**Background**
A public library runs robotics classes for children from about ten years up. It needs a small servo-driven biped robot that a pupil can build from a kit, program and watch walk across a table. Everything that moves should be open to view. The maker is a small laser-cutting workshop attached to the library.

**Goals**
- Walk forwards on a smooth table and steer both ways. Cross the length of an A4 sheet (297 mm) in under two minutes.
- Stand switched off on a board sloped at 10°.
- Let the class move the battery pack up or down by at least 30 mm and note its height, to study balance.
- Take programs over USB from the Arduino software that the classrooms already use.
- Keep the program running when the motors start, even on tired cells.
- Walk through a 90-minute class on one set of cells.

**Constraints**
- Volume: 50 kits a year.
- Standing, with its wiring, it fits a storage compartment 240 mm high, 90 mm wide and 80 mm deep.
- Mass: at most 220 g with cells.
- Supply: 4.5 V nominal, from household cells sold in any supermarket.
- Handling: a 5 N push on the battery pack, in any direction, breaks nothing.
- Indoor use, dry, at room temperature.
- Materials and bought parts: at most 40 dollars a kit.
- There is no budget for moulds or other bought tooling. Stock is bought in whole sheets, so the robot's frame may use no more than two thicknesses.
- One person prepares the kits at a bench with hand tools and a drill press.

**Design reasoning**

## What walking asks for

The robot must put most of its weight on one foot, swing itself round on that foot, and then change feet. My working mass is 175 g, or 1.72 N. The centre of gravity lies near 100 mm up, because the cells are heavy and must be movable in height.

The 10° slope then asks for 100 × tan 10° = 18 mm from the centre of gravity to the edge of the feet. A4 in two minutes is only 2.5 mm/s, so the gait may slip a good deal.

## Three servos

Four servos, two per leg, give each leg its own lean and swing. The fourth adds cost and another channel without being needed. Two servos, with one turning both feet through rods, save money but add cranks and lose separate trimming of the feet. I take three: one leans the legs and one turns each foot.

All three are the same plastic-geared 9 g servo, with 0.15 N m at stall. Standard servos of about 40 g would take the robot to roughly 270 g, over the limit. Metal gears would spend the cost aim on strength that walking doesn't need.

## A parallelogram for the lean

The legs are the upright sides of a parallelogram, 26 mm apart, with pivots 26.5 mm apart in height. Links join them at front and rear. The hip servo skews this frame, so both legs and feet tilt together while the mast stays square to the links.

At 6° of tilt, one foot stands on its inner edge about 7 mm from the middle of the links, and the other on its outer edge about 18 mm to the other side. By levers, the inner edge carries about 70 % of the weight.

The leg pitch comes from the hip servo, which sits between the foot servos. All are 12.2 mm wide. At 15° of skew the spacing closes to 13 × cos 15° = 12.56 mm per side, which leaves 0.36 mm. At a 24 mm pitch they would collide.

## Holding the hip servo

The servo's horn is bolted to the lower front link. Its two screws are 12.5 mm from the axis and the leg pivots are at 13 mm, so the horn can't lie along the link. The link becomes a cross with upright arms.

The case needs something to push against. A leg can't hold it, because each leg turns about its own pivot, 13 mm from the servo's axis. So I add a third upright behind the rear links. A 6 mm strut runs from the servo's lower ear to this upright. Two 3 mm pins join it to the lower rear link and the mast. At stall each pin carries 0.15 / 0.0265 = 5.7 N. The lower pin is in line with the servo's output, so the servo is carried at both ends.

## Torque at each axis

- **Hip:** the worst static case hangs everything from one leg with the mast leaning 15°. The mast's load of about 1.02 N then acts at 13 + 81.5 × sin 15° = 34 mm, and the other leg's 0.32 N at 26 mm. With the hip servo's own weight that makes about 0.045 N m, a third of stall.
- **Ankles:** even with a friction of 1 and all the weight at the toe, 1.72 × 0.028 = 0.048 N m.

Stall is quoted at 4.8 V. At the spent cells' 3.3 V it falls to about 0.10 N m, and both loads stay under half of that.

The ankles hang on the servos' own plain output bearings. Separate bearings would add cost and height.

## Feet that turn side by side

Feet that reach past the centre line could lift each other clear in a slow lean, but they would collide when they swivel. Mine stay on their own sides and slide. Each is 56 mm long and reaches about 10 mm to either side of its axis. Standing toed in by 5° and 2°, they leave about 3 mm between them. The controller therefore turns both ankles together and lets them differ by at most 6°.

Each foot is two 3 mm layers. The upper is bolted to the horn, and the sole has 4.6 mm holes that sink the 1.6 mm screw heads above the floor.

## Acrylic in two thicknesses

Fifty kits a year can't pay for moulds. Laser-cut clear acrylic suits the workshop and leaves the mechanism visible. Links, feet, braces, mast and centre upright are 3 mm. Leg uprights, strut and board block are 6 mm, because they take threads or hold nuts.

The uprights stand on the servo's ears. An M2 screw through each ear meets a nut in a T-slot, so no thread is cut in a sheet edge there. The rear uprights have a notch for the flat servo lead, which leaves 3.6 mm of width beside it.

The pivots are M3 × 16 screws in 3.1 mm drilled holes. Ball bearings would cost more than the links they carry. Each screw is run into its tapped upright against a 0.15 mm feeler, then locked by a nut inside the leg. The link keeps about 0.1 mm of end play. The lower pivot is 4.6 mm above the servo case, so the nut's corners clear it by 1.4 mm.

## Cells on a mast

Cells laid flat across the legs would be lower and steadier, but the class couldn't move them. A mast in one piece with the upper rear link carries them instead. It is 16 mm wide and rises 127 mm above the pivots, with engraved marks every 10 mm. The holder is held by foam tape and cloth tape, which peel off.

Walking draws an estimated 0.5 A, so a class needs 0.5 × 1.5 = 0.75 Ah. AAA cells have little or nothing to spare at that current. Three AA cells do, and they give 4.5 V.

With the holder at the mast's top, a 5 N push on its upper edge bends the mast's root by 5 × 123 mm. On a section of 16 × 3² / 6 = 24 mm³ that is 26 MPa, against acrylic's strength of about 70 MPa. But the engraved marks are sharp notches 0.3 mm deep, the lowest only 12 mm above the pivots. A marked mast must take the push before I can call it strong enough.

## Power, boards and leads

An Arduino Nano stands behind the mast with its USB socket uppermost. A junction board carries it, with the battery socket, a resettable fuse, the slide switch and three servo headers. A boost converter keeps the controller at 5 V with the pack down to 0.7 V, so starting servos shouldn't reset it. Fuse and converter are only noted so far, not modelled.

The foot leads leave through the rear uprights and rise beside the mast. The hip lead hangs in open loops, with slack for the whole skew.

## Building and reaching it

Feet and legs are built first. The links then go on one at a time, and the lock nuts are tightened while the legs' sides are still open. The braces are cemented after that. The centre upright is pushed in from behind and cemented to the strut. Holder, boards, plugs, cells and tape come last.

The horn screws stay within reach through the soles and the cross link. The cloth tape must be peeled back to free the left cell.

## Check against the brief

- **Compartment:** met. 211 mm high, about 75 mm wide over the lead loops, and about 66 mm deep.
- **Mass:** 175 g by estimate, to be weighed. A tenth more would still pass.
- **A4 in two minutes:** to be tested. Without slip the robot's middle would advance 2 × 13 × sin 20° = 9 mm a stride. I count on 5 mm in 0.9 s, which takes 54 s.
- **Steering:** by unequal strides, to be tested.
- **10° slope:** about 12° by estimate, to be tested.
- **Battery height:** the mast has room, with 16 mm above the holder and more than 30 mm below. Each move needs fresh tape and rerouted leads. Whether the battery lead reaches at the lowest place is to be tested.
- **USB and 4.5 V:** met, by the Nano's own USB socket and 3 × 1.5 V.
- **No resets, and 90 minutes:** provided for, to be tested.
- **5 N push:** not met. The mast's strength at its engraved marks isn't shown. With one foot held down, a sideways push puts up to 5 × 0.127 = 0.64 N m on the hip, far past its stall torque. It also bends the held ankle's 4.8 mm output by 5 × 0.185 = 0.93 N m, or about 85 MPa, where acetal yields near 65 MPa. A forward push on the pack's far edge twists that ankle by 5 × (0.013 + 0.024) = 0.185 N m, past stall too. No kit goes out until hip and ankles have clutches that slip below stall, with stops on the frame to take the rest at the hip, the ankles have separate bearings after all, and the whole robot has passed the push. The model doesn't have these clutches, stops or separate bearings yet. Whether the plastic gears, the ankles' outputs and the rear uprights beside their notches then survive is to be tested.
- **Two thicknesses, no bought tooling:** met. Drilling jigs can be cut from offcuts.
- **Cost:** not costed. Identical plastic-geared servos, plain pivots and flat parts serve it. The parts list must be priced against the 40 dollars before release.
- **Built by a pupil:** open. Braces and centre upright are cemented midway, so the cement, and who applies it, must be settled first.
- **One person at a bench:** drilling, tapping, soldering and crimping need only hand tools and the drill press. The hours per kit are still to be worked out.

I accept some weak spots. The end play lets the mast rock about 0.85°, or 1.2 mm at the cells. A slow lean can't lift a foot clear. The hip has its 15° only while the ankles are within 10°; beyond that it is held to 10°, because the robot could tip. The control code that keeps these limits has yet to be added.

design.py (build123d, millimetres) builds the pieces and their assembly, and ends with product, the parts list, where each made piece names the folder of its shop programs. Its other words: bodies: what moves as one, the first standing still; joins: how the copies of a body hold; joints: a tree, each at 0 in the pose drawn; flexible: thin and springy; loops: pins that close a linkage; cables: drawn only; order: each copy with the way it comes from, and how far; show: about six seconds of the product at work; in_place: wound, tied or threaded where it sits; yearly: how many are made in a year; spec: the ratings, loads, sizes and flows of such a product; drives: what moves each axis; balances: it walks, flies, swims or balances. Part 1 of 2:

FILE: design.py
"""The a kneeless biped of laser-cut acrylic, walked by three micro servos.

The legs are the upright sides of a parallelogram, and the mast is its upper rear link. The hip servo
sits on a third upright between them and skews it: the legs tilt under the mast, and the inner edge of
one foot takes most of the weight. That foot's servo then swings the robot round, and the other foot
slides forward. The robot faces -x, and its left leg is at -y.
"""

import math

from build123d import *


# Acrylic sheet, and the holes in it
THIN, THICK = 3, 6
ENGRAVED = 0.3  # depth of tread and scale
PIVOT_HOLE = 3.1  # drilled: runs on an M3 screw or a 3 mm pin
M2_HOLE = 2.2
MORTISE = THICK + 0.2  # square, for a cemented tenon as wide as it is thick
LEAD_IN = 0.3  # chamfer on drilled and tapped holes
END_PLAY = 0.1  # of a link: its screw is run into the tapped upright on a 0.15 feeler, and the nut that locks it draws it in by the thread's backlash

# Screws: thread, length, head diameter, head height. Nuts: thread, across flats, height
PIVOT_SCREW = (3, 16, 5.6, 2.4)  # ISO 7045 M3x16
SMALL_SCREW = (2, 8, 4, 1.6)  # ISO 7045 M2x8
HORN_SCREW = (2, 6, 4, 1.6)  # ISO 7045 M2x6
CENTRE_PIN = (3, 6)  # ISO 2338 3x6
LOCK_NUT, LOCK_NUT_H = (3, 5.5, 2.4), 4  # ISO 10511 M3
SMALL_NUT = (2, 4, 1.6)  # ISO 4032 M2

# SG90 servo: z = 0 under the ears, the output on z, the long end at -x
SERVO_L, SERVO_W = 22.8, 12.2
SERVO_UP, SERVO_DOWN = 6.8, 15.9  # case above and below the ears' underside
SERVO_AXIS = 6.1  # from the output to the near end
SERVO_MID = SERVO_AXIS - SERVO_L / 2
EARS_L, EAR_T, EAR_PITCH, EAR_HOLE, EAR_SLIT = 32.3, 2.5, 27.8, 2.1, 1.1  # holes opened from 2 to pass M2
EARS_X = (SERVO_MID - EAR_PITCH / 2, SERVO_MID + EAR_PITCH / 2)
COLLAR_D, COLLAR_H = 11.6, 4
COLLAR_TOP = SERVO_UP + COLLAR_H
IDLER_D, IDLER_X = 5.6, -5.8  # the smaller round cover beside the collar
SPLINE_D, SPLINE_TEETH, SPLINE_H = 4.8, 21, 3
SPLINE_TOP = COLLAR_TOP + SPLINE_H
LEAD_Z = 4 - SERVO_DOWN  # the lead leaves at the bottom cover's seam
WIRE_D = 1.2  # each of its three wires

# Double horn
HORN_FACE = 17  # its outer face, above the ears' underside
HORN_T, HORN_HUB_D, HORN_HUB_H, HORN_TIP_D, HORN_L = 2, 7, 5.6, 5, 32
HORN_PITCH = 25  # between the two holes that are opened for M2
HORN_WEB = 2  # under the centre screw's head
HORN_HOLES = (6, 8, 10)  # spare holes, from the axis

# Feet: a shoe's outline with the toe at -x and the instep at +y
FOOT_OUTLINE = [(-28, 1), (-24.5, -5.5), (-15, -9.7), (-3, -10), (12, -7.7), (24, -4), (28, 2), (23.5, 8.3), (12, 8.7), (1, 8.4), (-15, 10.5), (-24.5, 7.3)]
LEFT_SOLE_SIDE = -1  # seen from its tread, a sole is its foot's mirror image
DRIVER_HOLE = 5  # lets a driver reach the horn's centre screw
HEAD_HOLE = 4.6  # in the sole, round an M2 head
TREAD_PITCH, TREAD_COUNT, TREAD_W = 2, 27, 0.6  # herringbone grooves, measured along the foot
TREAD_BAND, TREAD_RISE = 6, 4
TREAD_SHARE, TREAD_RIM = (0.95, 0.87), 1  # of the sole's length and width; plain ring round a hole
HEEL_PATCH, HEEL_AT = (6, 4), (20, 2)  # a plain oval in the heel's tread

# Parallelogram
LEG_PITCH = 26
PIVOT_LOW, PIVOT_SPARE, PIVOT_HIGH = 20.5, 35.5, 47  # above an upright's lower end
UPRIGHT_W, UPRIGHT_H, UPRIGHT_R = SERVO_W, 51, 4
SLOT_L, NUT_SLOT_AT, NUT_SLOT = 10.5, 2.4, (4.1, 1.8)  # T-slot: wider than the M2 nut's flats, narrower than its corners
SHORT_SLOT_L = 7  # in the rear uprights and the servo strut
NOTCH_H, NOTCH_PAST = 3, 2.5  # in the rear uprights, for the flat lead: how high, and how far past the middle
UPRIGHT_GAP = 0.1  # to the servo's case
BRACE_H, BRACE_AT = 9, 28
LINK_L, LINK_H, LINK_R = 34, 8, 3
CROSS_L, CROSS_H, CROSS_ARM_L, CROSS_ARM_W, CROSS_R, CROSS_HOLE = 37, 9.5, 32, 5.5, 2, 7.5
MAST_W, MAST_H, MAST_R = 16, 127, 2  # height above the upper pivots
TICK_FIRST, TICK_PITCH, TICK_COUNT, TICK = 12, 10, 12, (7, 0.5)  # scale for the cells' height

# The hip servo's mount: a strut along its case, and a centre upright pinned to both rear links
STRUT_W = 12
MORTISE_WALL, CENTRE_TAPER = 3, 6  # the centre upright is wider round the tenon
CENTRE_GAP = 0.5  # behind the rear links
STRUT_L = SERVO_L + 2 * (UPRIGHT_GAP + THICK + END_PLAY) + THIN + CENTRE_GAP - HORN_FACE  # from the ear to the shoulder
STRUT_DROP = SERVO_L - SERVO_AXIS + THICK / 2  # its middle, below the hip's axis

# Holder for three AA cells (IEC LR6, 14.5 x 50.5 at most): its back on z = 0, the cells along y
CELL_D, CELL_L, CELL_NUB = 14.3, 50.3, (5.1, 1.2)
HOLDER_W, HOLDER_L, HOLDER_H, HOLDER_R = 48, 59, 16, 8
HOLDER_WALL, HOLDER_END, CELL_PITCH = 1.5, 2, 15.2
WING_H, WING_L, WING_AT, SIDE_H = 12, 15, 15, 7.5  # side walls, and the wings that rise from them
CRADLE_D, CRADLE_MOUTH = 14.5, 13.6  # the cells snap in past wings and ribs
RIB_L, RIB_H, RIB_LOW = 9, 13.5, 4  # between the cells: high at the ends, low between
CELL_AXIS = HOLDER_WALL + CELL_D / 2
CELLS = ((CELL_PITCH, 1), (0, -1), (-CELL_PITCH, 1))  # place, and which way the plus pole points
BAY_END = HOLDER_L / 2 - HOLDER_END
STRAP_T, BUTTON_D, BUTTON_H = 0.3, 6.5, 1.2
SPRING_WIRE, SPRING_R, SPRING_TURNS = 0.7, (4.8, 2.1), 3
SPRING_PRESS = 0.3  # the spring is drawn so far into its cell
RIVET_D, RIVET_HEAD = 2, (3.6, 0.3)  # hollow rivets hold the contacts to the end walls
LEAD_SLOTS = ((18.5, 26.3), (-11, -26.3))  # where the red and the black lead leave

# Arduino Nano: its underside on z = 0, the USB socket at +y
NANO_W, NANO_L, PCB_T = 17.8, 43.2, 1.6
PITCH = 2.54  # pads, headers and plugs
NANO_ROW, NANO_PADS = 3 * PITCH, 15
USB = (7.7, 9.2, 4)  # USB mini-B socket
CH340_AT, REGULATOR_AT, MCU_AT, RESET_AT = 8, -12, 5.5, -3.5  # along the board
CHIP_PARTS = [(-1.5, 19.2), (-4.2, 19.4), (-5.3, 5.5), (-5.3, 1)]  # 0603 parts on the underside
TANTALUM_AT, DIODE_AT, RESONATOR_AT = (4.3, 17.6), (0.9, 18.3), (-5, 12.3)
PEG_HOLE, PEG_PITCH, PEG_AT = 0.9, 4.4, 17.4  # for the USB socket's pegs
BARE_PAD, BARE_PADS_AT, BARE_PITCH = 0.8, (-4.6, 16.7), 1.4  # four empty solder pads
CORNER_HOLE = 1.6

# Junction board: it carries the Nano, the cells' socket, fuse, switch, 5 V converter and three servo headers
BOARD_W, BOARD_H, BOARD_R = 36, 45, 1.5
Y_BOARD, Z_BOARD, Z_NANO = 5.5, 159.5, 188  # the middles of both boards in the robot
BLOCK_L, BLOCK_H, Z_BLOCK = 22, 8, 154.5  # it is screwed to this block on the mast's back
BLOCK_SCREWS = (-7.5, 7.5)  # from the block's middle
BOARD_SCREWS = [(-Y_BOARD, Z_BLOCK + along - Z_BOARD) for along in BLOCK_SCREWS]
PIN, PIN_HOLE = 0.64, 1
STRIP_PADS = range(11, 16)  # the Nano's last five pads in each row are soldered to pin strips
HEADERS_X, HEADER_Y = (-2.5, 5.7, 13.9), -19  # right foot, hip, left foot
HEADER_BACK, HEADER_OUT, HEADER_TAIL = 1.5, 6, 3
PLUG, SOCKET = (7.8, 14, PITCH), 0.6  # three-way JR servo plug; its contacts pinch the pins
XH_PITCH, XH_SOCKET, XH_MOUTH, XH_FLOOR = 2.5, (7.4, 7, 6.1), 9.2, 1.2  # JST XH, two-way, angled; its mouth is so far from its holes
XH_PLUG, XH_KEY, XH_PLAY = (5.7, 7.8, 4.1), 0.7, 0.1
XH_AT = (BOARD_W / 2 - XH_MOUTH, 15)
WIRE_PADS, WIRE_HOLE = {"D10": (-12.5, -3.5), "D11": (4.5, -7.5)}, 0.85
SWITCH, SWITCH_AT, SWITCH_PITCH, SWITCH_HOLE = (12.7, 6.9, 8), (9.2, 0.5), 4.7, 1.6
BUFFER_AT, BUFFER_PITCH, BUFFER_HOLE = (HEADERS_X[2], -10), 2.5, 0.8  # the large capacitor's plus lead
LEVER, LEVER_OUT, SWITCH_TRAVEL = (4, 3), 4, 4
HOOKUP_D = 1.4  # 0.25 mm2 stranded wire

# Tapes
CLOTH_W, CLOTH_T = 48, 0.3
CLOTH_BULGE, CLOTH_LAP = 6, 3  # behind the holder, and on the junction board
HOLDER_PAD = (15, 50, 0.5)  # double-sided, under the holder

# Pose: the feet stand a little toed in, which steadies the robot, and keep that angle between them as they turn
LEFT_TOE_IN, RIGHT_TOE_IN = 5, 2

# The controller's limits and the gait, in degrees each way from that pose, at the servos
HIP_RANGE, FOOT_RANGE = 15, 25  # on unturned feet it tips past 20 of hip; the pivots' play adds 0.5
FEET_TURNED, HIP_TURNED = 10, 10  # with the ankles turned further, the hip stays within this: it tips at 12 with them at their ends
SPLAY = 6  # the ankles turn together and differ by no more, so the feet never meet
LEAN, STRIDE = 6, 20  # walking: 5 mm a stride, steered by unequal ones; at a stride's end it tips past 14 of hip
SWAY = 12  # on the spot

# Places in the robot
Z_FOOT = 2 * THIN
Z_EARS = Z_FOOT + HORN_FACE
Z_HIP, Z_UPPER = Z_EARS + PIVOT_LOW, Z_EARS + PIVOT_HIGH
Y_LEFT, Y_RIGHT = -LEG_PITCH / 2, LEG_PITCH / 2
X_FRONT = SERVO_AXIS - SERVO_L - UPRIGHT_GAP - THICK  # front faces of the uprights
X_REAR = SERVO_AXIS + UPRIGHT_GAP
X_FRONT_LINK = X_FRONT - END_PLAY - THIN  # front faces of the links
X_REAR_LINK = X_REAR + THICK + END_PLAY
X_MAST_BACK = X_REAR_LINK + THIN
LEG_L = X_REAR + THICK - X_FRONT
X_HOLDER, Z_HOLDER = X_REAR_LINK - HOLDER_PAD[2], 151.5
X_CENTRE = X_MAST_BACK + CENTRE_GAP
X_BOARD = X_MAST_BACK + BLOCK_H  # the boards' undersides
X_NANO = X_BOARD - PITCH - PCB_T

# Drilled holes, each in its own sheet
END_PIVOTS = [(y, 0) for y in (Y_LEFT, Y_RIGHT)]
REAR_PIVOTS = [*END_PIVOTS, (0, 0)]  # the middle one is for the centre upright's pin
CENTRE_PIVOTS = [(0, 0), (0, Z_UPPER - Z_HIP)]

UP = (Align.CENTER, Align.CENTER, Align.MIN)
DOWN = (Align.CENTER, Align.CENTER, Align.MAX)
STANDING = (Align.CENTER, Align.MIN)


# ---------------------------------------------------------------- acrylic

def foot_outline(side, share=(1, 1)):
    """side is 1 for the left foot seen from above, -1 for its mirror image; share shrinks it."""
    with BuildSketch() as outline:
        with BuildLine():
            Spline(*[(share[0] * x, share[1] * side * y) for x, y in FOOT_OUTLINE], periodic=True)
        make_face()
    return outline.sketch


def make_foot_plate():
    """One piece for both feet: it is turned over for the right one."""
    outline = foot_outline(1)
    with BuildPart() as plate:
        with BuildSketch():
            add(outline)
            Circle(DRIVER_HOLE / 2, mode=Mode.SUBTRACT)
            with GridLocations(HORN_PITCH, 0, 2, 1):
                Circle(M2_HOLE / 2, mode=Mode.SUBTRACT)
        extrude(amount=THIN)
    return plate.part


def tread_lines():
    """The middle line of each herringbone groove."""
    starts = [(k - (TREAD_COUNT - 1) / 2) * TREAD_PITCH for k in range(TREAD_COUNT)]
    return [[(x + TREAD_RISE * (band % 2 - 0.5), band * TREAD_BAND) for band in range(-2, 3)] for x in starts]


def tread_field(side):
    """The part of the sole that has tread: a rim stays plain round the edge and the holes."""
    outline = foot_outline(side, TREAD_SHARE)
    with BuildSketch() as field:
        add(outline)
        Circle(DRIVER_HOLE / 2 + TREAD_RIM, mode=Mode.SUBTRACT)
        with GridLocations(HORN_PITCH, 0, 2, 1):
            Circle(HEAD_HOLE / 2 + TREAD_RIM, mode=Mode.SUBTRACT)
        with Locations((HEEL_AT[0], side * HEEL_AT[1])):
            Ellipse(HEEL_PATCH[0] / 2, HEEL_PATCH[1] / 2, mode=Mode.SUBTRACT)
    return field.sketch


def sole(side):
    """A sole as it lies on the laser, tread up."""
    outline, field = foot_outline(side), tread_field(side)
    with BuildPart() as part:
        with BuildSketch():
            add(outline)
            Circle(DRIVER_HOLE / 2, mode=Mode.SUBTRACT)
            with GridLocations(HORN_PITCH, 0, 2, 1):
                Circle(HEAD_HOLE / 2, mode=Mode.SUBTRACT)
        extrude(amount=THIN)
        with BuildSketch(Plane.XY.offset(THIN)):
            for line in tread_lines():
                Polygon(*[(x + TREAD_W / 2, y) for x, y in line], *[(x - TREAD_W / 2, y) for x, y in line[::-1]], align=None)
            add(field, mode=Mode.INTERSECT)
        extrude(amount=-ENGRAVED, mode=Mode.SUBTRACT)
    return part.part


def make_left_sole():
    return sole(LEFT_SOLE_SIDE)


def make_right_sole():
    return sole(-LEFT_SOLE_SIDE)


def t_slot(length):
    """For an ear screw and its nut, in an end that stands on y = 0."""
    with BuildSketch() as slot:
        Rectangle(M2_HOLE, length, align=STANDING)
        with Locations((0, NUT_SLOT_AT)):
            Rectangle(*NUT_SLOT, align=STANDING)
    return slot.sketch


def upright(slot_length, lead_notch):
    """A leg's upright, standing on y = 0, where the servo's ear lies. Both pivot holes are tapped M3."""
    slot, thread = t_slot(slot_length), PIVOT_SCREW[0]
    with BuildPart() as part:
        with BuildSketch() as outline:
            Rectangle(UPRIGHT_W, UPRIGHT_H, align=STANDING)
            fillet(outline.vertices().group_by(Axis.Y)[-1], UPRIGHT_R)
            add(slot, mode=Mode.SUBTRACT)
            if lead_notch:  # open to the leg's inner side: the servo slides in and out with its lead lying flat
                with Locations((UPRIGHT_W / 2, -LEAD_Z)):
                    SlotOverall(UPRIGHT_W + 2 * NOTCH_PAST, NOTCH_H, mode=Mode.SUBTRACT)
        extrude(amount=THICK)
        with Locations((0, PIVOT_SPARE, THICK)):
            Hole(PIVOT_HOLE / 2)
        with Locations(*[Pos(0, y, z) * Rot(turn, 0, 0) for y in (PIVOT_LOW, PIVOT_HIGH) for z, turn in ((THICK, 0), (0, 180))]):
            CounterSinkHole(thread / 2, thread / 2 + LEAD_IN, THICK, 90)
    return part.part


def make_front_upright():
    return upright(SLOT_L, lead_notch=False)


def make_rear_upright():
    """One piece for both legs: it is turned over for the right one."""
    return upright(SHORT_SLOT_L, lead_notch=True)


def make_servo_strut():
    """It stands on the hip servo's lower ear as an upright does, lies against the case, and ends in a tenon"""
    slot = t_slot(SHORT_SLOT_L)
    with BuildPart() as strut:
        with BuildSketch():
            Rectangle(STRUT_W, STRUT_L, align=STANDING)
            Rectangle(THICK, STRUT_L + THIN, align=STANDING)
            add(slot, mode=Mode.SUBTRACT)
        extrude(amount=THICK)
    return strut.part


def make_centre_upright():
    """The parallelogram's third upright, with the hip's axis at its origin. It takes the hip servo's torque"""
    foot = MORTISE / 2 + MORTISE_WALL
    half = [(STRUT_W / 2, -STRUT_DROP - foot), (STRUT_W / 2, foot - STRUT_DROP), (LINK_H / 2, foot - STRUT_DROP + CENTRE_TAPER), (LINK_H / 2, UPRIGHT_H - PIVOT_LOW)]
    with BuildPart() as part:
        with BuildSketch() as outline:
            Polygon(*half, *[(-x, y) for x, y in half[::-1]], align=None)
            fillet(outline.vertices(), LINK_R)
            with Locations((0, -STRUT_DROP)):
                Rectangle(MORTISE, MORTISE, mode=Mode.SUBTRACT)
        extrude(amount=THIN)
        with Locations((0, 0, THIN)), Locations(*CENTRE_PIVOTS):
            CounterSinkHole(PIVOT_HOLE / 2, PIVOT_HOLE / 2 + LEAD_IN, THIN, 90)
    return part.part


def make_brace():
    with BuildPart() as brace:
        with BuildSketch():
            Rectangle(LEG_L, BRACE_H)
        extrude(amount=THIN)
    return brace.part


def link(pivots):
    with BuildPart() as part:
        with BuildSketch():
            RectangleRounded(LINK_L, LINK_H, LINK_R)
        extrude(amount=THIN)
        with Locations((0, 0, THIN)), Locations(*pivots):
            CounterSinkHole(PIVOT_HOLE / 2, PIVOT_HOLE / 2 + LEAD_IN, THIN, 90)
    return part.part


def make_plain_link():
    """The upper front link."""
    return link(END_PIVOTS)


def make_rear_link():
    """The lower rear link. Its middle hole carries the hip servo's far end, in line with the output"""
    return link(REAR_PIVOTS)


def make_cross_link():
    """The lower front link: its upright arms are bolted to the hip servo's horn."""
    with BuildPart() as part:
        with BuildSketch() as outline:
            Rectangle(CROSS_L, CROSS_H)
            Rectangle(CROSS_ARM_W, CROSS_ARM_L)
            fillet(outline.vertices(), CROSS_R)
            Circle(CROSS_HOLE / 2, mode=Mode.SUBTRACT)
            with GridLocations(0, HORN_PITCH, 1, 2):
                Circle(M2_HOLE / 2, mode=Mode.SUBTRACT)
        extrude(amount=THIN)
        with Locations((0, 0, THIN)), Locations(*END_PIVOTS):
            CounterSinkHole(PIVOT_HOLE / 2, PIVOT_HOLE / 2 + LEAD_IN, THIN, 90)
    return part.part


def tick_places():
    return [(0, TICK_FIRST + k * TICK_PITCH) for k in range(TICK_COUNT)]


def make_mast():
    """The upper rear link and the mast in one piece, with the scale on its back."""
    with BuildPart() as mast:
        with BuildSketch() as outline:
            RectangleRounded(LINK_L, LINK_H, LINK_R)
            Rectangle(MAST_W, MAST_H, align=STANDING)
            fillet([v for v in outline.vertices() if math.isclose(abs(v.X), MAST_W / 2)], MAST_R)
            with Locations((0, Z_BLOCK - Z_UPPER)):  # for the board block
                Rectangle(MORTISE, MORTISE, mode=Mode.SUBTRACT)
        extrude(amount=THIN)
        with BuildSketch(Plane.XY.offset(THIN)):
            with Locations(*tick_places()):
                Rectangle(*TICK)
        extrude(amount=-ENGRAVED, mode=Mode.SUBTRACT)
        with Locations((0, 0, THIN)), Locations(*REAR_PIVOTS):
            CounterSinkHole(PIVOT_HOLE / 2, PIVOT_HOLE / 2 + LEAD_IN, THIN, 90)
    return mast.part


def make_board_block():
    """It stands on y = 0 with its tenon in the mast. Its far edge is tapped M2 for the junction board"""
    thread = SMALL_SCREW[0]
    with BuildPart() as block:
        with BuildSketch():
            Rectangle(BLOCK_L, BLOCK_H, align=STANDING)
            Rectangle(THICK, 2 * THIN)
        extrude(amount=THICK)
        with Locations(*[Pos(along, BLOCK_H, THICK / 2) * Rot(-90, 0, 0) for along in BLOCK_SCREWS]):
            CounterSinkHole(thread / 2, thread / 2 + LEAD_IN, BLOCK_H, 90)
    return block.part


# ---------------------------------------------------------------- screws and nuts

def pan_head_screw(thread, length, head_d, head_h):
    with BuildPart() as screw:
        with BuildSketch(Plane.XZ):
            with BuildLine():
                tip = 0.12 * thread
                Polyline((0, head_h), (0, -length), (thread / 2 - tip, -length), (thread / 2, tip - length), (thread / 2, 0), (head_d / 2, 0), (head_d / 2, 0.45 * head_h))
                RadiusArc((head_d / 2, 0.45 * head_h), (0.25 * head_d, head_h), -0.4 * head_d)
                Line((0.25 * head_d, head_h), (0, head_h))
            make_face()
        revolve(axis=Axis.Z)
        for plane in (Plane.XZ, Plane.YZ):  # cross recess
            with BuildSketch(plane):
                Polygon((-0.3 * head_d, head_h), (-0.08 * head_d, 0.3 * head_h), (0.08 * head_d, 0.3 * head_h), (0.3 * head_d, head_h), align=None)
            extrude(amount=0.06 * head_d, both=True, mode=Mode.SUBTRACT)
    return screw.part


def hexagon_nut(thread, flats, height):
    corner, bevel = flats / math.sqrt(3), 0.14 * height
    with BuildPart() as nut:
        with BuildSketch():
            RegularPolygon(corner, 6)
        extrude(amount=height)
        with BuildSketch(Plane.XZ):
            Polygon((thread / 2, 0), (0.48 * flats, 0), (corner + 0.1, bevel), (corner + 0.1, height - bevel), (0.48 * flats, height), (thread / 2, height), align=None)
        revolve(axis=Axis.Z, mode=Mode.INTERSECT)
    return nut.part


def make_pivot_screw():
    return pan_head_screw(*PIVOT_SCREW)


def make_small_screw():
    return pan_head_screw(*SMALL_SCREW)


def make_centre_pin():
    diameter, length = CENTRE_PIN
    with BuildPart() as pin:
        Cylinder(diameter / 2, length, align=UP)
        chamfer(pin.edges().filter_by(GeomType.CIRCLE), LEAD_IN)
    return pin.part


def make_horn_screw():
    return pan_head_screw(*HORN_SCREW)


def make_small_nut():
    return hexagon_nut(*SMALL_NUT)


def make_lock_nut():
    thread, flats, height = LOCK_NUT
    hexagon = hexagon_nut(*LOCK_NUT)
    with BuildPart() as nut:
        add(hexagon)
        with Locations((0, 0, height)):  # collar round the nylon insert
            Cylinder(0.47 * flats, LOCK_NUT_H - height, align=UP)
        fillet(nut.edges().group_by(Axis.Z)[-1], 0.6)
        with Locations((0, 0, LOCK_NUT_H)):
            CounterBoreHole(thread / 2, thread / 2 + 0.3, 0.3)
    return nut.part


# ---------------------------------------------------------------- servo

def spline_section():
    with BuildSketch() as section:
        Circle(SPLINE_D / 2)
        with PolarLocations(SPLINE_D / 2, SPLINE_TEETH):
            Rectangle(0.35, 0.35, rotation=45, mode=Mode.SUBTRACT)
    return section.sketch


def make_servo_case():
    with BuildPart() as case:
        with BuildSketch(Plane.XY.offset(-SERVO_DOWN)):
            with Locations((SERVO_MID, 0)):
                RectangleRounded(SERVO_L, SERVO_W, 0.8)
        extrude(amount=SERVO_DOWN + SERVO_UP)
        with BuildSketch():  # ears
            with Locations((SERVO_MID, 0)):
                RectangleRounded(EARS_L, SERVO_W, 0.8)
            for x, outward in zip(EARS_X, (-1, 1)):
                with Locations((x, 0)):
                    Circle(EAR_HOLE / 2, mode=Mode.SUBTRACT)
                with Locations((x + outward * 1.5, 0)):
                    Rectangle(3, EAR_SLIT, mode=Mode.SUBTRACT)
        extrude(amount=EAR_T)
        with BuildSketch(Plane.XY.offset(SERVO_UP)):  # gear covers
            Circle(COLLAR_D / 2)
            with Locations((IDLER_X, 0)):
                Circle(IDLER_D / 2)
        extrude(amount=COLLAR_H)
        with Locations((0, 0, COLLAR_TOP)):  # the output's plain bearing
            Hole(SPLINE_D / 2 + 0.05, 3)
        with BuildSketch(Plane.XY.offset(LEAD_Z), Plane.XY.offset(-0.2)):  # seams of the three shells
            with Locations((SERVO_MID, 0)):
                Rectangle(SERVO_L + 1, SERVO_W + 1)
                RectangleRounded(SERVO_L - 0.4, SERVO_W - 0.4, 0.6, mode=Mode.SUBTRACT)
        extrude(amount=0.2, mode=Mode.SUBTRACT)
        with Locations((SERVO_AXIS, 0, LEAD_Z)):
            Box(3, 3 * WIRE_D + 0.6, WIRE_D + 0.6, mode=Mode.SUBTRACT)
        with BuildSketch(Plane.XY.offset(-SERVO_DOWN)):  # heads of the four case screws
            with Locations((SERVO_MID, 0)), GridLocations(SERVO_L - 3.4, SERVO_W - 3.4, 2, 2):
                Circle(1.2)
                Circle(1, mode=Mode.SUBTRACT)
                Rectangle(1.3, 0.3)
                Rectangle(0.3, 1.3)
        extrude(amount=0.4, mode=Mode.SUBTRACT)
    return case.part


def make_servo_output():
    teeth = spline_section()
    with BuildPart() as output:
        with Locations((0, 0, COLLAR_TOP + 0.4)):
            Cylinder(SPLINE_D / 2, 3.3, align=DOWN)
        with BuildSketch(Plane.XY.offset(COLLAR_TOP + 0.4)):
            add(teeth)
        extrude(amount=SPLINE_H - 0.4)
        with Locations((0, 0, SPLINE_TOP)):
            Hole(HORN_SCREW[0] / 2, 5)
    return output.part


def make_servo_horn():
    teeth = spline_section()
    with BuildPart() as horn:
        with BuildSketch(Plane.XY.offset(HORN_FACE)):
            tip = (HORN_L - HORN_TIP_D) / 2
            Polygon((-tip, -HORN_TIP_D / 2), (0, -3.2), (tip, -HORN_TIP_D / 2), (tip, HORN_TIP_D / 2), (0, 3.2), (-tip, HORN_TIP_D / 2), align=None)
            with GridLocations(2 * tip, 0, 2, 1):
                Circle(HORN_TIP_D / 2)
            with GridLocations(HORN_PITCH, 0, 2, 1):
                Circle(M2_HOLE / 2, mode=Mode.SUBTRACT)
            with Locations(*[(side * x, 0) for side in (-1, 1) for x in HORN_HOLES]):
                Circle(0.5, mode=Mode.SUBTRACT)
        extrude(amount=-HORN_T)
        with Locations((0, 0, HORN_FACE)):
            Cylinder(HORN_HUB_D / 2, HORN_HUB_H, align=DOWN)
            CounterBoreHole(M2_HOLE / 2, HEAD_HOLE / 2, HORN_FACE - SPLINE_TOP - HORN_WEB)
        with BuildSketch(Plane.XY.offset(SPLINE_TOP)):
            add(teeth)
        extrude(amount=-SPLINE_H, mode=Mode.SUBTRACT)
    return horn.part


# ---------------------------------------------------------------- cells

def make_cell():
    nub_d, nub_h = CELL_NUB
    with BuildPart() as cell:
        Cylinder(CELL_D / 2, CELL_L - nub_h, align=UP)
        fillet(cell.edges().filter_by(GeomType.CIRCLE), 0.5)
        Cylinder(nub_d / 2, CELL_L, align=UP)
    return cell.part


def make_holder_contacts():
    """A button at each plus pole, the straps that put the cells in series, and their rivets."""
    with BuildPart() as contacts:
        for end in (-1, 1):
            wall = Plane((0, end * BAY_END, CELL_AXIS), x_dir=(1, 0, 0), z_dir=(0, -end, 0))
            with BuildSketch(wall):
                with Locations((-end * CELL_PITCH / 2, 0)):
                    Rectangle(CELL_PITCH, 2)
                with GridLocations(CELL_PITCH, 0, 3, 1):
                    Circle(SPRING_R[0] + 0.4)
            extrude(amount=STRAP_T)
            with BuildSketch(wall):
                with Locations(*[(x, 0) for x, way in CELLS if way == end]):
                    Circle(BUTTON_D / 2)
            extrude(amount=BUTTON_H)
            with Locations(wall), GridLocations(CELL_PITCH, 0, 3, 1):
                Cylinder(RIVET_D / 2, HOLDER_END, align=DOWN)
            with BuildSketch(wall.offset(-HOLDER_END)):
                with GridLocations(CELL_PITCH, 0, 3, 1):
                    Circle(RIVET_HEAD[0] / 2)
                    Circle(RIVET_D / 2 - 0.3, mode=Mode.SUBTRACT)
            extrude(amount=-RIVET_HEAD[1])
    return contacts.part


def make_holder_spring():
    rise = 2 * BAY_END - BUTTON_H - CELL_L - STRAP_T + SPRING_PRESS - SPRING_WIRE
    cone = math.degrees(math.atan((SPRING_R[1] - SPRING_R[0]) / rise))
    helix = Edge.make_helix(rise / SPRING_TURNS, rise, SPRING_R[0], center=(0, 0, SPRING_WIRE / 2), angle=cone)
    halves = 2 * SPRING_TURNS
    coil = Wire([helix.trim(k / halves, (k + 1) / halves) for k in range(halves)])
    with BuildPart() as spring:
        with BuildSketch(Plane(coil @ 0, z_dir=coil % 0)):
            Circle(SPRING_WIRE / 2)
        sweep(path=coil, is_frenet=True)
    return spring.part


def make_holder_tray():
    contacts = make_holder_contacts()
    with BuildPart() as tray:
        with BuildSketch(Plane.XZ) as end_wall:
            Rectangle(HOLDER_W, HOLDER_H, align=STANDING)
            fillet(end_wall.vertices().group_by(Axis.Y)[-1], HOLDER_R)
        extrude(amount=HOLDER_L / 2, both=True)
        with BuildSketch(Plane.XZ):  # three cradles
            with Locations((0, CELL_AXIS + 0.1)), GridLocations(CELL_PITCH, 0, 3, 1):
                Circle(CRADLE_D / 2)
                Rectangle(CRADLE_MOUTH, HOLDER_H, align=STANDING)
            with Locations((0, HOLDER_WALL)), GridLocations(CELL_PITCH, 0, 3, 1):
                Rectangle(CRADLE_MOUTH, CELL_D / 2, align=STANDING)
        extrude(amount=BAY_END, both=True, mode=Mode.SUBTRACT)
        with BuildSketch(Plane.YZ.offset(CELL_PITCH), Plane.YZ.offset(-HOLDER_W / 2)):  # the sides come down between the wings
            with Locations((0, SIDE_H)):
                Rectangle(2 * BAY_END, HOLDER_H, align=STANDING)
                with GridLocations(2 * WING_AT, 0, 2, 1):
                    RectangleRounded(WING_L, 2 * (WING_H - SIDE_H), 2, mode=Mode.SUBTRACT)
        extrude(amount=HOLDER_W / 2 - CELL_PITCH, mode=Mode.SUBTRACT)
        with BuildSketch(Plane.YZ):  # and the ribs between their ends
            half = [(BAY_END - RIB_L, RIB_LOW), (BAY_END - RIB_L, RIB_H - 2), (BAY_END - RIB_L + 2, RIB_H), (BAY_END, RIB_H), (BAY_END, HOLDER_H)]
            Polygon(*half, *[(-y, z) for y, z in half[::-1]], align=None)
        extrude(amount=CELL_PITCH, both=True, mode=Mode.SUBTRACT)
        with BuildSketch():
            with Locations(*LEAD_SLOTS):
                SlotOverall(4, 2.2)
        extrude(amount=HOLDER_WALL, mode=Mode.SUBTRACT)
        add(contacts, mode=Mode.SUBTRACT)
    return tray.part


# ---------------------------------------------------------------- controller

def nano_pad(row, number):
    """From the USB end, row 1 begins D12, D11, D10 and ends D2, GND, RST, RX, TX; row -1 ends A7, 5V, RST, GND, VIN."""
    return row * NANO_ROW, ((NANO_PADS + 1) / 2 - number) * PITCH


NANO_HOLES = [nano_pad(row, n + 1) for row in (-1, 1) for n in range(NANO_PADS)]


def make_nano_board():
    with BuildPart() as board:
        with BuildSketch():
            Rectangle(NANO_W, NANO_L)
            with Locations(*NANO_HOLES):
                Circle(PIN_HOLE / 2, mode=Mode.SUBTRACT)
            with GridLocations(2 * NANO_ROW, (NANO_PADS + 1) * PITCH, 2, 2):
                Circle(CORNER_HOLE / 2, mode=Mode.SUBTRACT)
            with Locations((0, PEG_AT)), GridLocations(PEG_PITCH, 0, 2, 1):
                Circle(PEG_HOLE / 2, mode=Mode.SUBTRACT)
        extrude(amount=PCB_T)
    return board.part


def make_nano_chips():
    with BuildPart() as chips:
        with Locations((0, CH340_AT)):  # CH340G, SOP-16
            Box(3.9, 9.9, 1.6, align=DOWN)
        with Locations((0, REGULATOR_AT)):  # AMS1117, SOT-223
            Box(6.5, 3.5, 1.6, align=DOWN)
        with Locations(DIODE_AT):
            Box(1.6, 2.7, 1, align=DOWN)
        with Locations((0, MCU_AT, PCB_T)):  # ATmega328P, TQFP-32
            Box(7, 7, 1.1, rotation=(0, 0, 45), align=UP)
    return chips.part


def make_nano_capacitors():
    with BuildPart() as capacitors:
        with Locations(TANTALUM_AT):
            Box(2.8, 3.5, 1.9, align=DOWN)
        with Locations(*CHIP_PARTS):
            Box(0.8, 1.6, 0.8, align=DOWN)
    return capacitors.part


def make_nano_metal():
    """USB socket, reset button, resonator, the chips' legs and the tinned pads."""
    width, length, height = USB
    mouth = NANO_L / 2 + 1.8
    with BuildPart() as metal:
        with BuildSketch(Plane.XZ.offset(-mouth)) as shell:
            with Locations((0, PCB_T)):
                Rectangle(width, height, align=STANDING)
            chamfer(shell.vertices().group_by(Axis.Y)[0], 0.8)
        extrude(amount=length)
        with BuildSketch(Plane.XZ.offset(-mouth)):
            with Locations((0, PCB_T + height / 2)):
                RectangleRounded(width - 0.8, height - 0.9, 0.7)
                Rectangle(5, 1, mode=Mode.SUBTRACT)
        extrude(amount=6, mode=Mode.SUBTRACT)
        with Locations((0, RESET_AT, PCB_T)):
            Box(6, 3.5, 1.6, align=UP)
            Box(2.6, 1.2, 2.4, align=UP)
        with Locations(RESONATOR_AT):
            Box(1.3, 3.2, 0.9, align=DOWN)
        with Locations((0, CH340_AT)), GridLocations(5, PITCH / 2, 2, 8):
            Box(1.1, 0.4, 0.7, align=DOWN)
        for places, length in ((CHIP_PARTS, 1.6), ([DIODE_AT], 2.7), ([TANTALUM_AT], 3.5)):  # soldered ends
            with Locations(*places), GridLocations(0, length + 0.5, 1, 2):
                Box(length / 2, 0.5, 0.5, align=DOWN)
        with BuildSketch():
            with Locations(*NANO_HOLES):
                Circle(0.9)
                Circle(PIN_HOLE / 2, mode=Mode.SUBTRACT)
            with GridLocations(2 * NANO_ROW, (NANO_PADS + 1) * PITCH, 2, 2):
                Circle(CORNER_HOLE / 2 + 0.25)
                Circle(CORNER_HOLE / 2, mode=Mode.SUBTRACT)
            with Locations(BARE_PADS_AT), GridLocations(BARE_PITCH, BARE_PITCH, 2, 2):
                Rectangle(BARE_PAD, BARE_PAD)
        extrude(amount=-0.1)
    return metal.part


# ---------------------------------------------------------------- junction

def switch_pins():
    return [(SWITCH_AT[0] + k * SWITCH_PITCH, SWITCH_AT[1]) for k in (-1, 0, 1)]


def strip_pins(row):
    """Where the Nano's last pads of that row lie on the junction board."""
    return [(x - Y_BOARD, y + Z_NANO - Z_BOARD) for x, y in (nano_pad(row, n) for n in STRIP_PADS)]


def socket_pins():
    """Plus, then minus."""
    return [(XH_AT[0], XH_AT[1] + k * XH_PITCH / 2) for k in (-1, 1)]


def make_junction_board():
    with BuildPart() as board:
        with BuildSketch():
            RectangleRounded(BOARD_W, BOARD_H, BOARD_R)
            with Locations(*BOARD_SCREWS):
                Circle(M2_HOLE / 2, mode=Mode.SUBTRACT)
            with Locations(*[(x, HEADER_Y) for x in HEADERS_X]), GridLocations(PITCH, 0, 3, 1):
                Circle(PIN_HOLE / 2, mode=Mode.SUBTRACT)
            with Locations(*strip_pins(-1), *strip_pins(1), *socket_pins()):
                Circle(PIN_HOLE / 2, mode=Mode.SUBTRACT)
            with Locations(*WIRE_PADS.values()):
                Circle(WIRE_HOLE / 2, mode=Mode.SUBTRACT)
            with Locations(BUFFER_AT), Locations((0, 0), (-BUFFER_PITCH, 0)):
                Circle(BUFFER_HOLE / 2, mode=Mode.SUBTRACT)
            with Locations(*switch_pins()):
                Circle(SWITCH_HOLE / 2, mode=Mode.SUBTRACT)
        extrude(amount=PCB_T)
    return board.part


def make_strip_pin():
    """One pin of a straight strip whose bar stands on z = 0, clipped to the same length at both ends."""
    with BuildPart() as pin:
        with Locations((0, 0, PITCH / 2)):
            Box(PIN, PIN, PITCH + 2 * HEADER_TAIL)
    return pin.part


def make_strip_bar():
    with BuildPart() as bar:
        with BuildSketch():
            Rectangle(PITCH, len(STRIP_PADS) * PITCH)
            with GridLocations(0, PITCH, 1, len(STRIP_PADS)):
                Rectangle(PIN, PIN, mode=Mode.SUBTRACT)
        extrude(amount=PITCH)
    return bar.part


def angled_pin(height, reach):
    """Its tail goes down through z = 0, and it points to -y."""
    with BuildPart() as pin:
        with Locations((0, 0, height)):
            with Locations((0, 0, PIN / 2)):
                Box(PIN, PIN, HEADER_TAIL + height + PIN / 2, align=DOWN)
            Box(PIN, reach, PIN, align=(Align.CENTER, Align.MAX, Align.CENTER))
    return pin.part


def make_header_pin():
    """One pin of an angled header, 2.54 mm pitch."""
    return angled_pin(PITCH / 2, HEADER_BACK + PITCH + HEADER_OUT)


def make_socket_pin():
    return angled_pin(XH_SOCKET[2] / 2, XH_MOUTH - 1)


def xh_section(play):
    """The battery plug across its length: two ribs on top let it in one way only."""
    width, _, height = XH_PLUG
    with BuildSketch() as section:
        Rectangle(width + 2 * play, height + 2 * play)
        with Locations((0, height / 2)), GridLocations(width - 2 * XH_KEY, 0, 2, 1):
            Rectangle(XH_KEY + 2 * play, 2 * (XH_KEY + 3 * play))
    return section.sketch


def make_battery_socket():
    """It sits on z = 0, with its mouth at -y."""
    width, depth, height = XH_SOCKET
    mouth, room = Plane.XZ.offset(XH_MOUTH), xh_section(XH_PLAY)
    with BuildPart() as socket:
        with BuildSketch(mouth):
            with Locations((0, height / 2)):
                Rectangle(width, height)
                with GridLocations(XH_PITCH, 0, 2, 1):
                    Rectangle(PIN, PIN, mode=Mode.SUBTRACT)
        extrude(amount=-depth)
        with BuildSketch(mouth):
            with Locations((0, height / 2)):
                add(room)
        extrude(amount=XH_FLOOR - depth, mode=Mode.SUBTRACT)
    return socket.part


def make_battery_plug():
    """Its nose is at y = 0 and the wires leave at -y."""
    section, length = xh_section(0), XH_PLUG[1]
    with BuildPart() as plug:
        with BuildSketch(Plane.XZ):
            add(section)
        extrude(amount=length)
        with BuildSketch(Plane.XZ):  # sockets
            with GridLocations(XH_PITCH, 0, 2, 1):
                Rectangle(PIN, SOCKET)
        extrude(amount=XH_SOCKET[1] - XH_FLOOR - 0.5, mode=Mode.SUBTRACT)
        with BuildSketch(Plane.XZ.offset(length)):  # wire entries
            with GridLocations(XH_PITCH, 0, 2, 1):
                Rectangle(1.8, 2)
        extrude(amount=-2, mode=Mode.SUBTRACT)
    return plug.part


def make_header_bar():
    with BuildPart() as bar:
        with BuildSketch(Plane.XZ.offset(HEADER_BACK)):
            with Locations((0, PITCH / 2)):
                Rectangle(3 * PITCH, PITCH)
                with GridLocations(PITCH, 0, 3, 1):
                    Rectangle(PIN, PIN, mode=Mode.SUBTRACT)
        extrude(amount=PITCH)
    return bar.part


def make_servo_plug():
    """Its mouth is at y = 0 and the wires leave at -y. Two chamfers mark its way round."""
    width, length, height = PLUG
    with BuildPart() as plug:
        with BuildSketch(Plane.XZ) as section:
            Rectangle(width, height)
            chamfer(section.vertices().group_by(Axis.Y)[-1], 0.5)
        extrude(amount=length)
        with BuildSketch(Plane.XZ):  # sockets
            with GridLocations(PITCH, 0, 3, 1):
                Rectangle(PIN, SOCKET)
        extrude(amount=HEADER_OUT + 0.5, mode=Mode.SUBTRACT)
        with BuildSketch(Plane.XZ.offset(length)):  # wire entries
            with GridLocations(PITCH, 0, 3, 1):
                Rectangle(1.8, 1.6)
        extrude(amount=-3, mode=Mode.SUBTRACT)
    return plug.part


def make_switch_body():
    length, width, height = SWITCH
    with BuildPart() as body:
        Box(length - 0.4, width - 0.4, height, align=UP)
        with Locations((0, 0, height)):
            Box(length, width, height - 0.8, align=DOWN)  # steel frame
            Box(LEVER[0] + SWITCH_TRAVEL + 0.2, LEVER[1] + 0.2, 2, mode=Mode.SUBTRACT)
        with GridLocations(SWITCH_PITCH, 0, 3, 1):
            Box(1.2, 0.4, 3.2, align=DOWN)
    return body.part


def make_switch_lever():
    with BuildPart() as lever:
        with Locations((0, 0, SWITCH[2] - 0.95)):
            Box(*LEVER, LEVER_OUT + 0.95, align=UP)
    return lever.part


# ---------------------------------------------------------------- tapes

def make_holder_pad():
    with BuildPart() as pad:
        Box(*HOLDER_PAD, align=UP)
    return pad.part


def make_cloth_tape():
    """From the front of the left cell round the holder's side to the junction board's edge."""
    cell_x, board_x, board_y = X_HOLDER - CELL_AXIS, X_BOARD + PCB_T, Y_BOARD - BOARD_W / 2
    front, side, bend = cell_x - CELL_D / 2, -HOLDER_W / 2, CELL_D / 2
    corners = [(front, 2 - CELL_PITCH), (front, side), (X_HOLDER + CLOTH_BULGE, side), (board_x, board_y - CLOTH_LAP), (board_x, board_y + CLOTH_LAP)]
    with BuildPart() as tape:
        with BuildSketch():
            with BuildLine():
                FilletPolyline(*corners, radius=bend)
                offset(amount=CLOTH_T, side=Side.RIGHT)
            make_face()
        extrude(amount=CLOTH_W / 2, both=True)
    return tape.part


# ---------------------------------------------------------------- places

def across(x, y, z):
    """A sheet that stands across the robot, with its front face at x."""
    return Plane((x, y, z), x_dir=(0, 1, 0), z_dir=(1, 0, 0)).location


def turned_over(x, y, z):
    """The same sheet with its top face to the front, and its underside at x."""
    return across(x, y, z) * Rot(0, 180, 0)


def facing(way, x, y, z):
    """A screw's head or a nut's top toward the front (-1) or the rear (1)."""
    return Plane((x, y, z), x_dir=(0, 0, 1), z_dir=(way, 0, 0)).location

FLIP = Rot(180, 0, 0)
LEGS = (Y_LEFT, Y_RIGHT)
FEET = (Pos(0, Y_LEFT, 0) * Rot(0, 0, -LEFT_TOE_IN), Pos(0, Y_RIGHT, 0) * Rot(0, 0, RIGHT_TOE_IN))
HIP_SERVO = facing(-1, X_FRONT_LINK + THIN + HORN_FACE, 0, Z_HIP)
CASES = [Pos(0, y, Z_EARS) * FLIP for y in LEGS] + [HIP_SERVO]  # left, right, hip
OUTPUTS = [foot * Pos(0, 0, Z_EARS) * FLIP for foot in FEET] + [HIP_SERVO]
EARS = [place * Pos(x, 0) for place in CASES for x in EARS_X][:-1]  # the hip servo's upper ear stays empty
STRUT = Pos(X_CENTRE - STRUT_L, 0, Z_HIP - STRUT_DROP - THICK / 2) * Rot(0, 0, -90)
PIVOTS = [(y, z) for y in LEGS for z in (Z_HIP, Z_UPPER)]
HORN_ENDS = (-HORN_PITCH / 2, HORN_PITCH / 2)
HOLDER = Plane((X_HOLDER, 0, Z_HOLDER), x_dir=(0, -1, 0), z_dir=(-1, 0, 0)).location
BAYS = [HOLDER * Pos(x, -way * BAY_END, CELL_AXIS) * Rot(-way * 90, 0, 0) for x, way in CELLS]  # z from the spring to the button
NANO = across(X_NANO, 0, Z_NANO)
BOARD = across(X_BOARD, Y_BOARD, Z_BOARD)
HEADERS = [BOARD * Pos(x, HEADER_Y, PCB_T) for x in HEADERS_X]
PLUGS = [header * Pos(0, -HEADER_BACK - PITCH, PITCH / 2) for header in HEADERS]
BATTERY_SOCKET = BOARD * Pos(*XH_AT, PCB_T) * Rot(0, 0, 90)
BATTERY_PLUG = BATTERY_SOCKET * Pos(0, XH_SOCKET[1] - XH_FLOOR - XH_MOUTH, XH_SOCKET[2] / 2)
SWITCH_PLACE = BOARD * Pos(*SWITCH_AT, PCB_T)

if __name__ == "__main__":
    foot_plate, front_upright, rear_upright = make_foot_plate(), make_front_upright(), make_rear_upright()
    brace, centre_pin = make_brace(), make_centre_pin()
    case, output, horn, horn_screw = make_servo_case(), make_servo_output(), make_servo_horn(), make_horn_screw()
    pivot_screw, lock_nut, small_screw, small_nut = make_pivot_screw(), make_lock_nut(), make_small_screw(), make_small_nut()
    cell, spring, plug = make_cell(), make_holder_spring(), make_servo_plug()
    header_pin, header_bar = make_header_pin(), make_header_bar()
    strip_pin, strip_bar, socket_pin = make_strip_pin(), make_strip_bar(), make_socket_pin()
    assembly = Compound(children=[
        FEET[0] * Pos(0, 0, THIN) * FLIP * make_left_sole(),  # Left sole-1
        FEET[1] * Pos(0, 0, THIN) * FLIP * make_right_sole(),  # Right sole-1
        FEET[0] * Pos(0, 0, THIN) * foot_plate,  # Foot plate-1
        FEET[1] * Pos(0, 0, Z_FOOT) * FLIP * foot_plate,  # Foot plate-2
        *[across(X_FRONT, y, Z_EARS) * front_upright for y in LEGS],  # Front upright
        across(X_REAR, Y_LEFT, Z_EARS) * rear_upright,  # Rear upright-1
        turned_over(X_REAR + THICK, Y_RIGHT, Z_EARS) * rear_upright,  # Rear upright-2
        *[Pos(SERVO_MID, side * (LEG_PITCH + UPRIGHT_W) / 2, Z_EARS + BRACE_AT + BRACE_H / 2) * Rot(-side * 90, 0, 0) * brace for side in (-1, 1)],  # Brace
        turned_over(X_FRONT_LINK + THIN, 0, Z_HIP) * make_cross_link(),  # Cross link-1
        turned_over(X_FRONT_LINK + THIN, 0, Z_UPPER) * make_plain_link(),  # Plain link-1
        across(X_REAR_LINK, 0, Z_HIP) * make_rear_link(),  # Rear link-1
        across(X_REAR_LINK, 0, Z_UPPER) * make_mast(),  # Mast-1
        STRUT * make_servo_strut(),  # Servo strut-1
        turned_over(X_CENTRE + THIN, 0, Z_HIP) * make_centre_upright(),  # Centre upright-1
        *[facing(-1, X_CENTRE + THIN, 0, z) * centre_pin for z in (Z_HIP, Z_UPPER)],  # Centre pin
        *[place * case for place in CASES],  # Servo case
        *[place * output for place in OUTPUTS],  # Servo output
        *[place * horn for place in OUTPUTS],  # Servo horn
        *[place * Pos(0, 0, SPLINE_TOP + HORN_WEB) * horn_screw for place in OUTPUTS],  # Horn screw
        *[ear * Pos(0, 0, EAR_T) * small_screw for ear in EARS],  # Ear screw
        *[ear * Pos(0, 0, -NUT_SLOT_AT) * FLIP * small_nut for ear in EARS],  # Ear nut
        *[foot * Pos(x, 0, THIN) * FLIP * small_screw for foot in FEET for x in HORN_ENDS],  # Arm screw
        *[HIP_SERVO * Pos(x, 0, HORN_FACE - HORN_T) * FLIP * small_screw for x in HORN_ENDS],  # Arm screw
        *[foot * Pos(x, 0, Z_FOOT + HORN_T) * small_nut for foot in FEET for x in HORN_ENDS],  # Arm nut
        *[HIP_SERVO * Pos(x, 0, HORN_FACE + THIN) * small_nut for x in HORN_ENDS],  # Arm nut
        *[facing(-1, X_FRONT_LINK, y, z) * pivot_screw for y, z in PIVOTS],  # Pivot screw
        *[facing(1, X_MAST_BACK, y, z) * pivot_screw for y, z in PIVOTS],  # Pivot screw
        # all eight nuts lie inside the legs; those behind the front uprights stand out past them by their full height
        *[facing(1, X_FRONT + THICK, y, z) * lock_nut for y, z in PIVOTS],  # Lock nut
        *[facing(-1, X_REAR, y, z) * lock_nut for y, z in PIVOTS],  # Lock nut
        HOLDER * Pos(0, 0, -HOLDER_PAD[2]) * make_holder_pad(),  # Holder pad-1
        HOLDER * make_holder_tray(),  # Holder tray-1
        HOLDER * make_holder_contacts(),  # Holder contacts-1
        *[bay * Pos(0, 0, STRAP_T) * spring for bay in BAYS],  # Holder spring
        *[bay * Pos(0, 0, 2 * BAY_END - BUTTON_H - CELL_L) * cell for bay in BAYS],  # Cell
        Plane((X_MAST_BACK, -THICK / 2, Z_BLOCK), x_dir=(0, 0, 1), z_dir=(0, 1, 0)).location * make_board_block(),  # Board block-1
        *[BOARD * Pos(x, y, PCB_T) * small_screw for x, y in BOARD_SCREWS],  # Board screw
        NANO * make_nano_board(),  # Nano board-1
        NANO * make_nano_chips(),  # Nano chips-1
        NANO * make_nano_capacitors(),  # Nano capacitors-1
        NANO * make_nano_metal(),  # Nano metal-1
        BOARD * make_junction_board(),  # Junction board-1
        *[NANO * Pos(*nano_pad(row, n), PCB_T) * strip_pin for row in (-1, 1) for n in STRIP_PADS],  # Strip pin
        *[NANO * Pos(*nano_pad(row, STRIP_PADS[2]), PCB_T) * strip_bar for row in (-1, 1)],  # Strip bar
        BATTERY_SOCKET * make_battery_socket(),  # Battery socket-1
        *[BATTERY_SOCKET * Pos(k * XH_PITCH / 2, 0, 0) * socket_pin for k in (-1, 1)],  # Socket pin
        BATTERY_PLUG * make_battery_plug(),  # Battery plug-1
        *[place * Pos(k * PITCH, 0, 0) * header_pin for place in HEADERS for k in (-1, 0, 1)],  # Header pin
        *[place * header_bar for place in HEADERS],  # Header bar
        *[place * plug for place in PLUGS],  # Servo plug
        SWITCH_PLACE * make_switch_body(),  # Switch body-1
        SWITCH_PLACE * Pos(SWITCH_TRAVEL / 2, 0, 0) * make_switch_lever(),  # Switch lever-1
        Pos(0, 0, Z_HOLDER) * make_cloth_tape(),  # Cloth tape-1
    ])


def copies(name, *numbers):
    return [f"{name}-{n}" for n in numbers]


def acrylic(folder):
    return {"folder": folder, "material": "acrylic", "finish": "clear"}


def tapped_upright(folder):
    threads = [{"male": False, "d": PIVOT_SCREW[0], "pitch": 0.5, "from": [0, y, 0], "to": [0, y, THICK]} for y in (PIVOT_LOW, PIVOT_HIGH)]
    return {**acrylic(folder), "threads": threads}


def put(names, way=None, travel=30):
    return {"put": names, "from": way, "travel": travel} if way else {"put": names}


FRONT, REAR, LEFT, RIGHT, ABOVE, BELOW = [-1, 0, 0], [1, 0, 0], [0, -1, 0], [0, 1, 0], [0, 0, 1], [0, 0, -1]
SERVO = "TowerPro SG90 hobby servo micro 9 g, plastic gears, 4.8 V, 0.15 N m"
HOLDER_UNIT = "battery holder 3 x AA, 59 x 48 x 16, open, leads, 4.5 V"
NANO_UNIT = "Arduino Nano controller module, ATmega328P, CH340, 5 V 0.1 W"
SWITCH_UNIT = "slide switch SPDT, 12.7 x 6.9, 4 mm travel, lever 4, 3 A"
HEADER_UNIT = "right-angle pin strip, 3-way, 2.54 mm pitch, 3 A"
STRIP_UNIT = "straight pin strip, 5-way, 2.54 mm pitch, 3 A"
SOCKET_UNIT = "JST XH board socket S2B-XH-A, 2-way, angled, 2.5 mm pitch, 3 A"
HOLDER_COPIES = ["Holder tray-1", "Holder contacts-1", *copies("Holder spring", 1, 2, 3)]
NANO_COPIES = ["Nano board-1", "Nano chips-1", "Nano capacitors-1", "Nano metal-1"]
HEADER_PINS = {n: copies("Header pin", 3 * n - 2, 3 * n - 1, 3 * n) for n in (1, 2, 3)}  # ground, pack rail, pulse
ALL_PINS = [pin for pins in HEADER_PINS.values() for pin in pins]
STRIP_PINS = copies("Strip pin", *range(1, 2 * len(STRIP_PADS) + 1))
SOCKET_PINS = copies("Socket pin", 1, 2)  # plus, minus


def ribbon(case, plug, route):
    """The three wires of a servo's lead, from the case to the plug. Each row of the route is a body,
    a point of the middle wire, and the way from the brown wire to the orange one."""
    (body, start, hand), wires = case, []
    points = [Vector(row[1]) for row in route]
    points = [(start * Pos(SERVO_AXIS, 0, LEAD_Z)).position, *points, (plug * Pos(0, -PLUG[1], 0)).position]
    for k, colour in ((-1, "#4a2420"), (0, "#b01218"), (1, "#e07a10")):
        through = [[body, list((start * Pos(SERVO_AXIS - 1, k * hand * WIRE_D, LEAD_Z)).position), list(start.x_axis.direction)]]
        for (on, _, across_lead), before, point, after in zip(route, points, points[1:], points[2:]):
            along = (after - before).normalized()
            aside = (Vector(across_lead) - along * along.dot(Vector(across_lead))).normalized()
            through.append([on, list(point + aside * k * WIRE_D), list(along)])
        through.append(["mast", list((plug * Pos(k * PITCH, 2 - PLUG[1], 0)).position), ABOVE])
        wires.append({"d": WIRE_D, "finish": f"{colour} plastic", "through": through})
    return wires


def single_wire(colour, start, leaves, route, end, arrives):
    through = [["mast", list(start.position), leaves], *[["mast", list(point)] for point in route], ["mast", list(end.position), arrives]]
    return {"d": HOOKUP_D, "finish": f"{colour} plastic", "through": through}


def pulse_wire(colour, number, leaves, route, pad):
    """From that pad of the Nano into the junction board's underside, soldered on the bench."""
    return single_wire(colour, NANO * Pos(*nano_pad(1, number)), leaves, route, BOARD * Pos(*WIRE_PADS[pad]), [1, 0, -0.5])


def battery_lead(colour, start, route, pole):
    """From a contact of the holder into the battery plug: pole -1 is plus."""
    return single_wire(colour, HOLDER * start, [1, -0.3, 0], route, BATTERY_PLUG * Pos(pole * XH_PITCH / 2, 1.5 - XH_PLUG[1], 0), [0, -1, 0])


# Each lead has slack for the hip's whole range. What is left of its length lies behind the holder, drawn as one fold
HIP_LEAD = [  # up from the hip, then in two open loops round the mast
    ("hip servo", (6, 0, 56), (0, 1, 0)), ("mast", (6, 0.5, 68), (0, 1, 0)), ("mast", (7, 6, 76), (-1, 1, 0)),
    ("mast", (10, 15, 81.5), (-1, 1, 0)), ("mast", (15.5, 20, 85.5), (-1, 1, 2)), ("mast", (21, 18.5, 89.5), (-1, 0, 2)),
    ("mast", (23, 12, 91.5), (-1, 0, 1)), ("mast", (23, -0.5, 92.5), (-2, 0, 1)), ("mast", (19.5, -18, 90.5), (-2, 0, 1)),
    ("mast", (14.5, -30, 85), (-1, -1, 0)), ("mast", (10.5, -35.5, 78), (-2, -1, 0)), ("mast", (5, -37, 71), (-1, -1, 1)),
    ("mast", (-2.5, -33, 65.5), (0, 0, 1)), ("mast", (-8.5, -26, 65.5), (1, 1, 2)), ("mast", (-11, -21, 71), (0, 1, 1)),
    ("mast", (-7.5, -18.5, 75.5), (0, 2, 2)), ("mast", (-1, -19.5, 77.5), (0, 0, 1)), ("mast", (8, -21, 77.5), (0, 0, 1)),
    ("mast", (16, -21.5, 74.5), (0, 0, 1)), ("mast", (23.5, -16.5, 71), (0, 0, 1)), ("mast", (26, -4, 72.5), (0, 0, 1)),
    ("mast", (23.5, 3, 76.5), (1, 0, 2)), ("mast", (19.5, 7.5, 81), (1, 1, 1)), ("mast", (18, 10, 87), (1, 2, 0)),
    ("mast", (18, 10.5, 97), (-1, 2, 0)), ("mast", (22, 11, 108), (0, 1, 0)), ("mast", (25.5, 11, 117), (0, 1, 0)),
]
LEFT_LEAD = [  # out through the rear upright, across behind the links, and folded behind the holder
    ("left leg", (11.5, -12.5, 35), (0, -1, 0)), ("left leg", (17.5, -9, 35), (1, -1, 0)), ("left leg", (22, -3, 37), (1, 0, -1)),
    ("hip servo", (22, 5.5, 45), (1, 0, -1)), ("hip servo", (21, 14, 53), (1, -1, 0)), ("right leg", (20.5, 17.5, 62), (0, -1, 0)),
    ("mast", (18.5, 16.5, 74), (0, -1, 0)), ("mast", (12.5, 14, 88), (0, -1, 0)), ("mast", (12, 17, 104), (0, -1, 0)),
    ("mast", (12.5, 19, 117), (0, -1, 0)), ("mast", (13.5, 13, 136), (0, -1, 0)), ("mast", (14.5, 10.5, 149), (0, -1, 0)),
    ("mast", (14.5, 16.5, 154), (0, 0, 1)), ("mast", (13.5, 22.5, 149), (0, 1, 0)), ("mast", (14, 20, 121), (0, 1, 0)),
    ("mast", (16, 19.5, 114.5), (0, 1, 0)), ("mast", (20, 19.5, 112.5), (0, 1, 0)), ("mast", (24.5, 19.4, 114.5), (0, 1, 0)),
    ("mast", (26, 19.4, 118.5), (0, 1, 0)),
]
RIGHT_LEAD = [  # in a bow behind the right leg, and folded between the holder and the plugs
    ("right leg", (12.5, 13, 35), (0, -1, 0)), ("right leg", (18.5, 15.5, 37), (1, -1, 0)), ("right leg", (21.5, 22, 45), (1, -1, 0)),
    ("right leg", (21, 28, 57), (-1, -1, 0)), ("mast", (18, 30, 70), (-1, 0, 0)), ("mast", (14.5, 31, 80), (-1, -1, 0)),
    ("mast", (14.5, 31, 90), (0, -1, 0)), ("mast", (19.5, 29.5, 101), (1, -2, 0)), ("mast", (21, 28, 113), (0, -1, 0)),
    ("mast", (21, 25, 125), (0, -1, 0)), ("mast", (21, 18, 133), (0, -1, -1)), ("mast", (21, 9, 133), (0, 1, -1)),
    ("mast", (18.5, 4.5, 126), (0, 1, 0)), ("mast", (17, 3.5, 119), (0, 1, 0)), ("mast", (18.3, 3.3, 114), (0, 1, 0)),
    ("mast", (21.5, 3.2, 112.5), (0, 1, 0)), ("mast", (24.8, 3.1, 114), (0, 1, 0)), ("mast", (26, 3, 118), (0, 1, 0)),
]


def foot_copies(n, sole_name):
    return [sole_name, *copies("Foot plate", n), *copies("Servo output", n), *copies("Servo horn", n), *copies("Horn screw", n), *copies("Arm screw", 2 * n - 1, 2 * n), *copies("Arm nut", 2 * n - 1, 2 * n)]
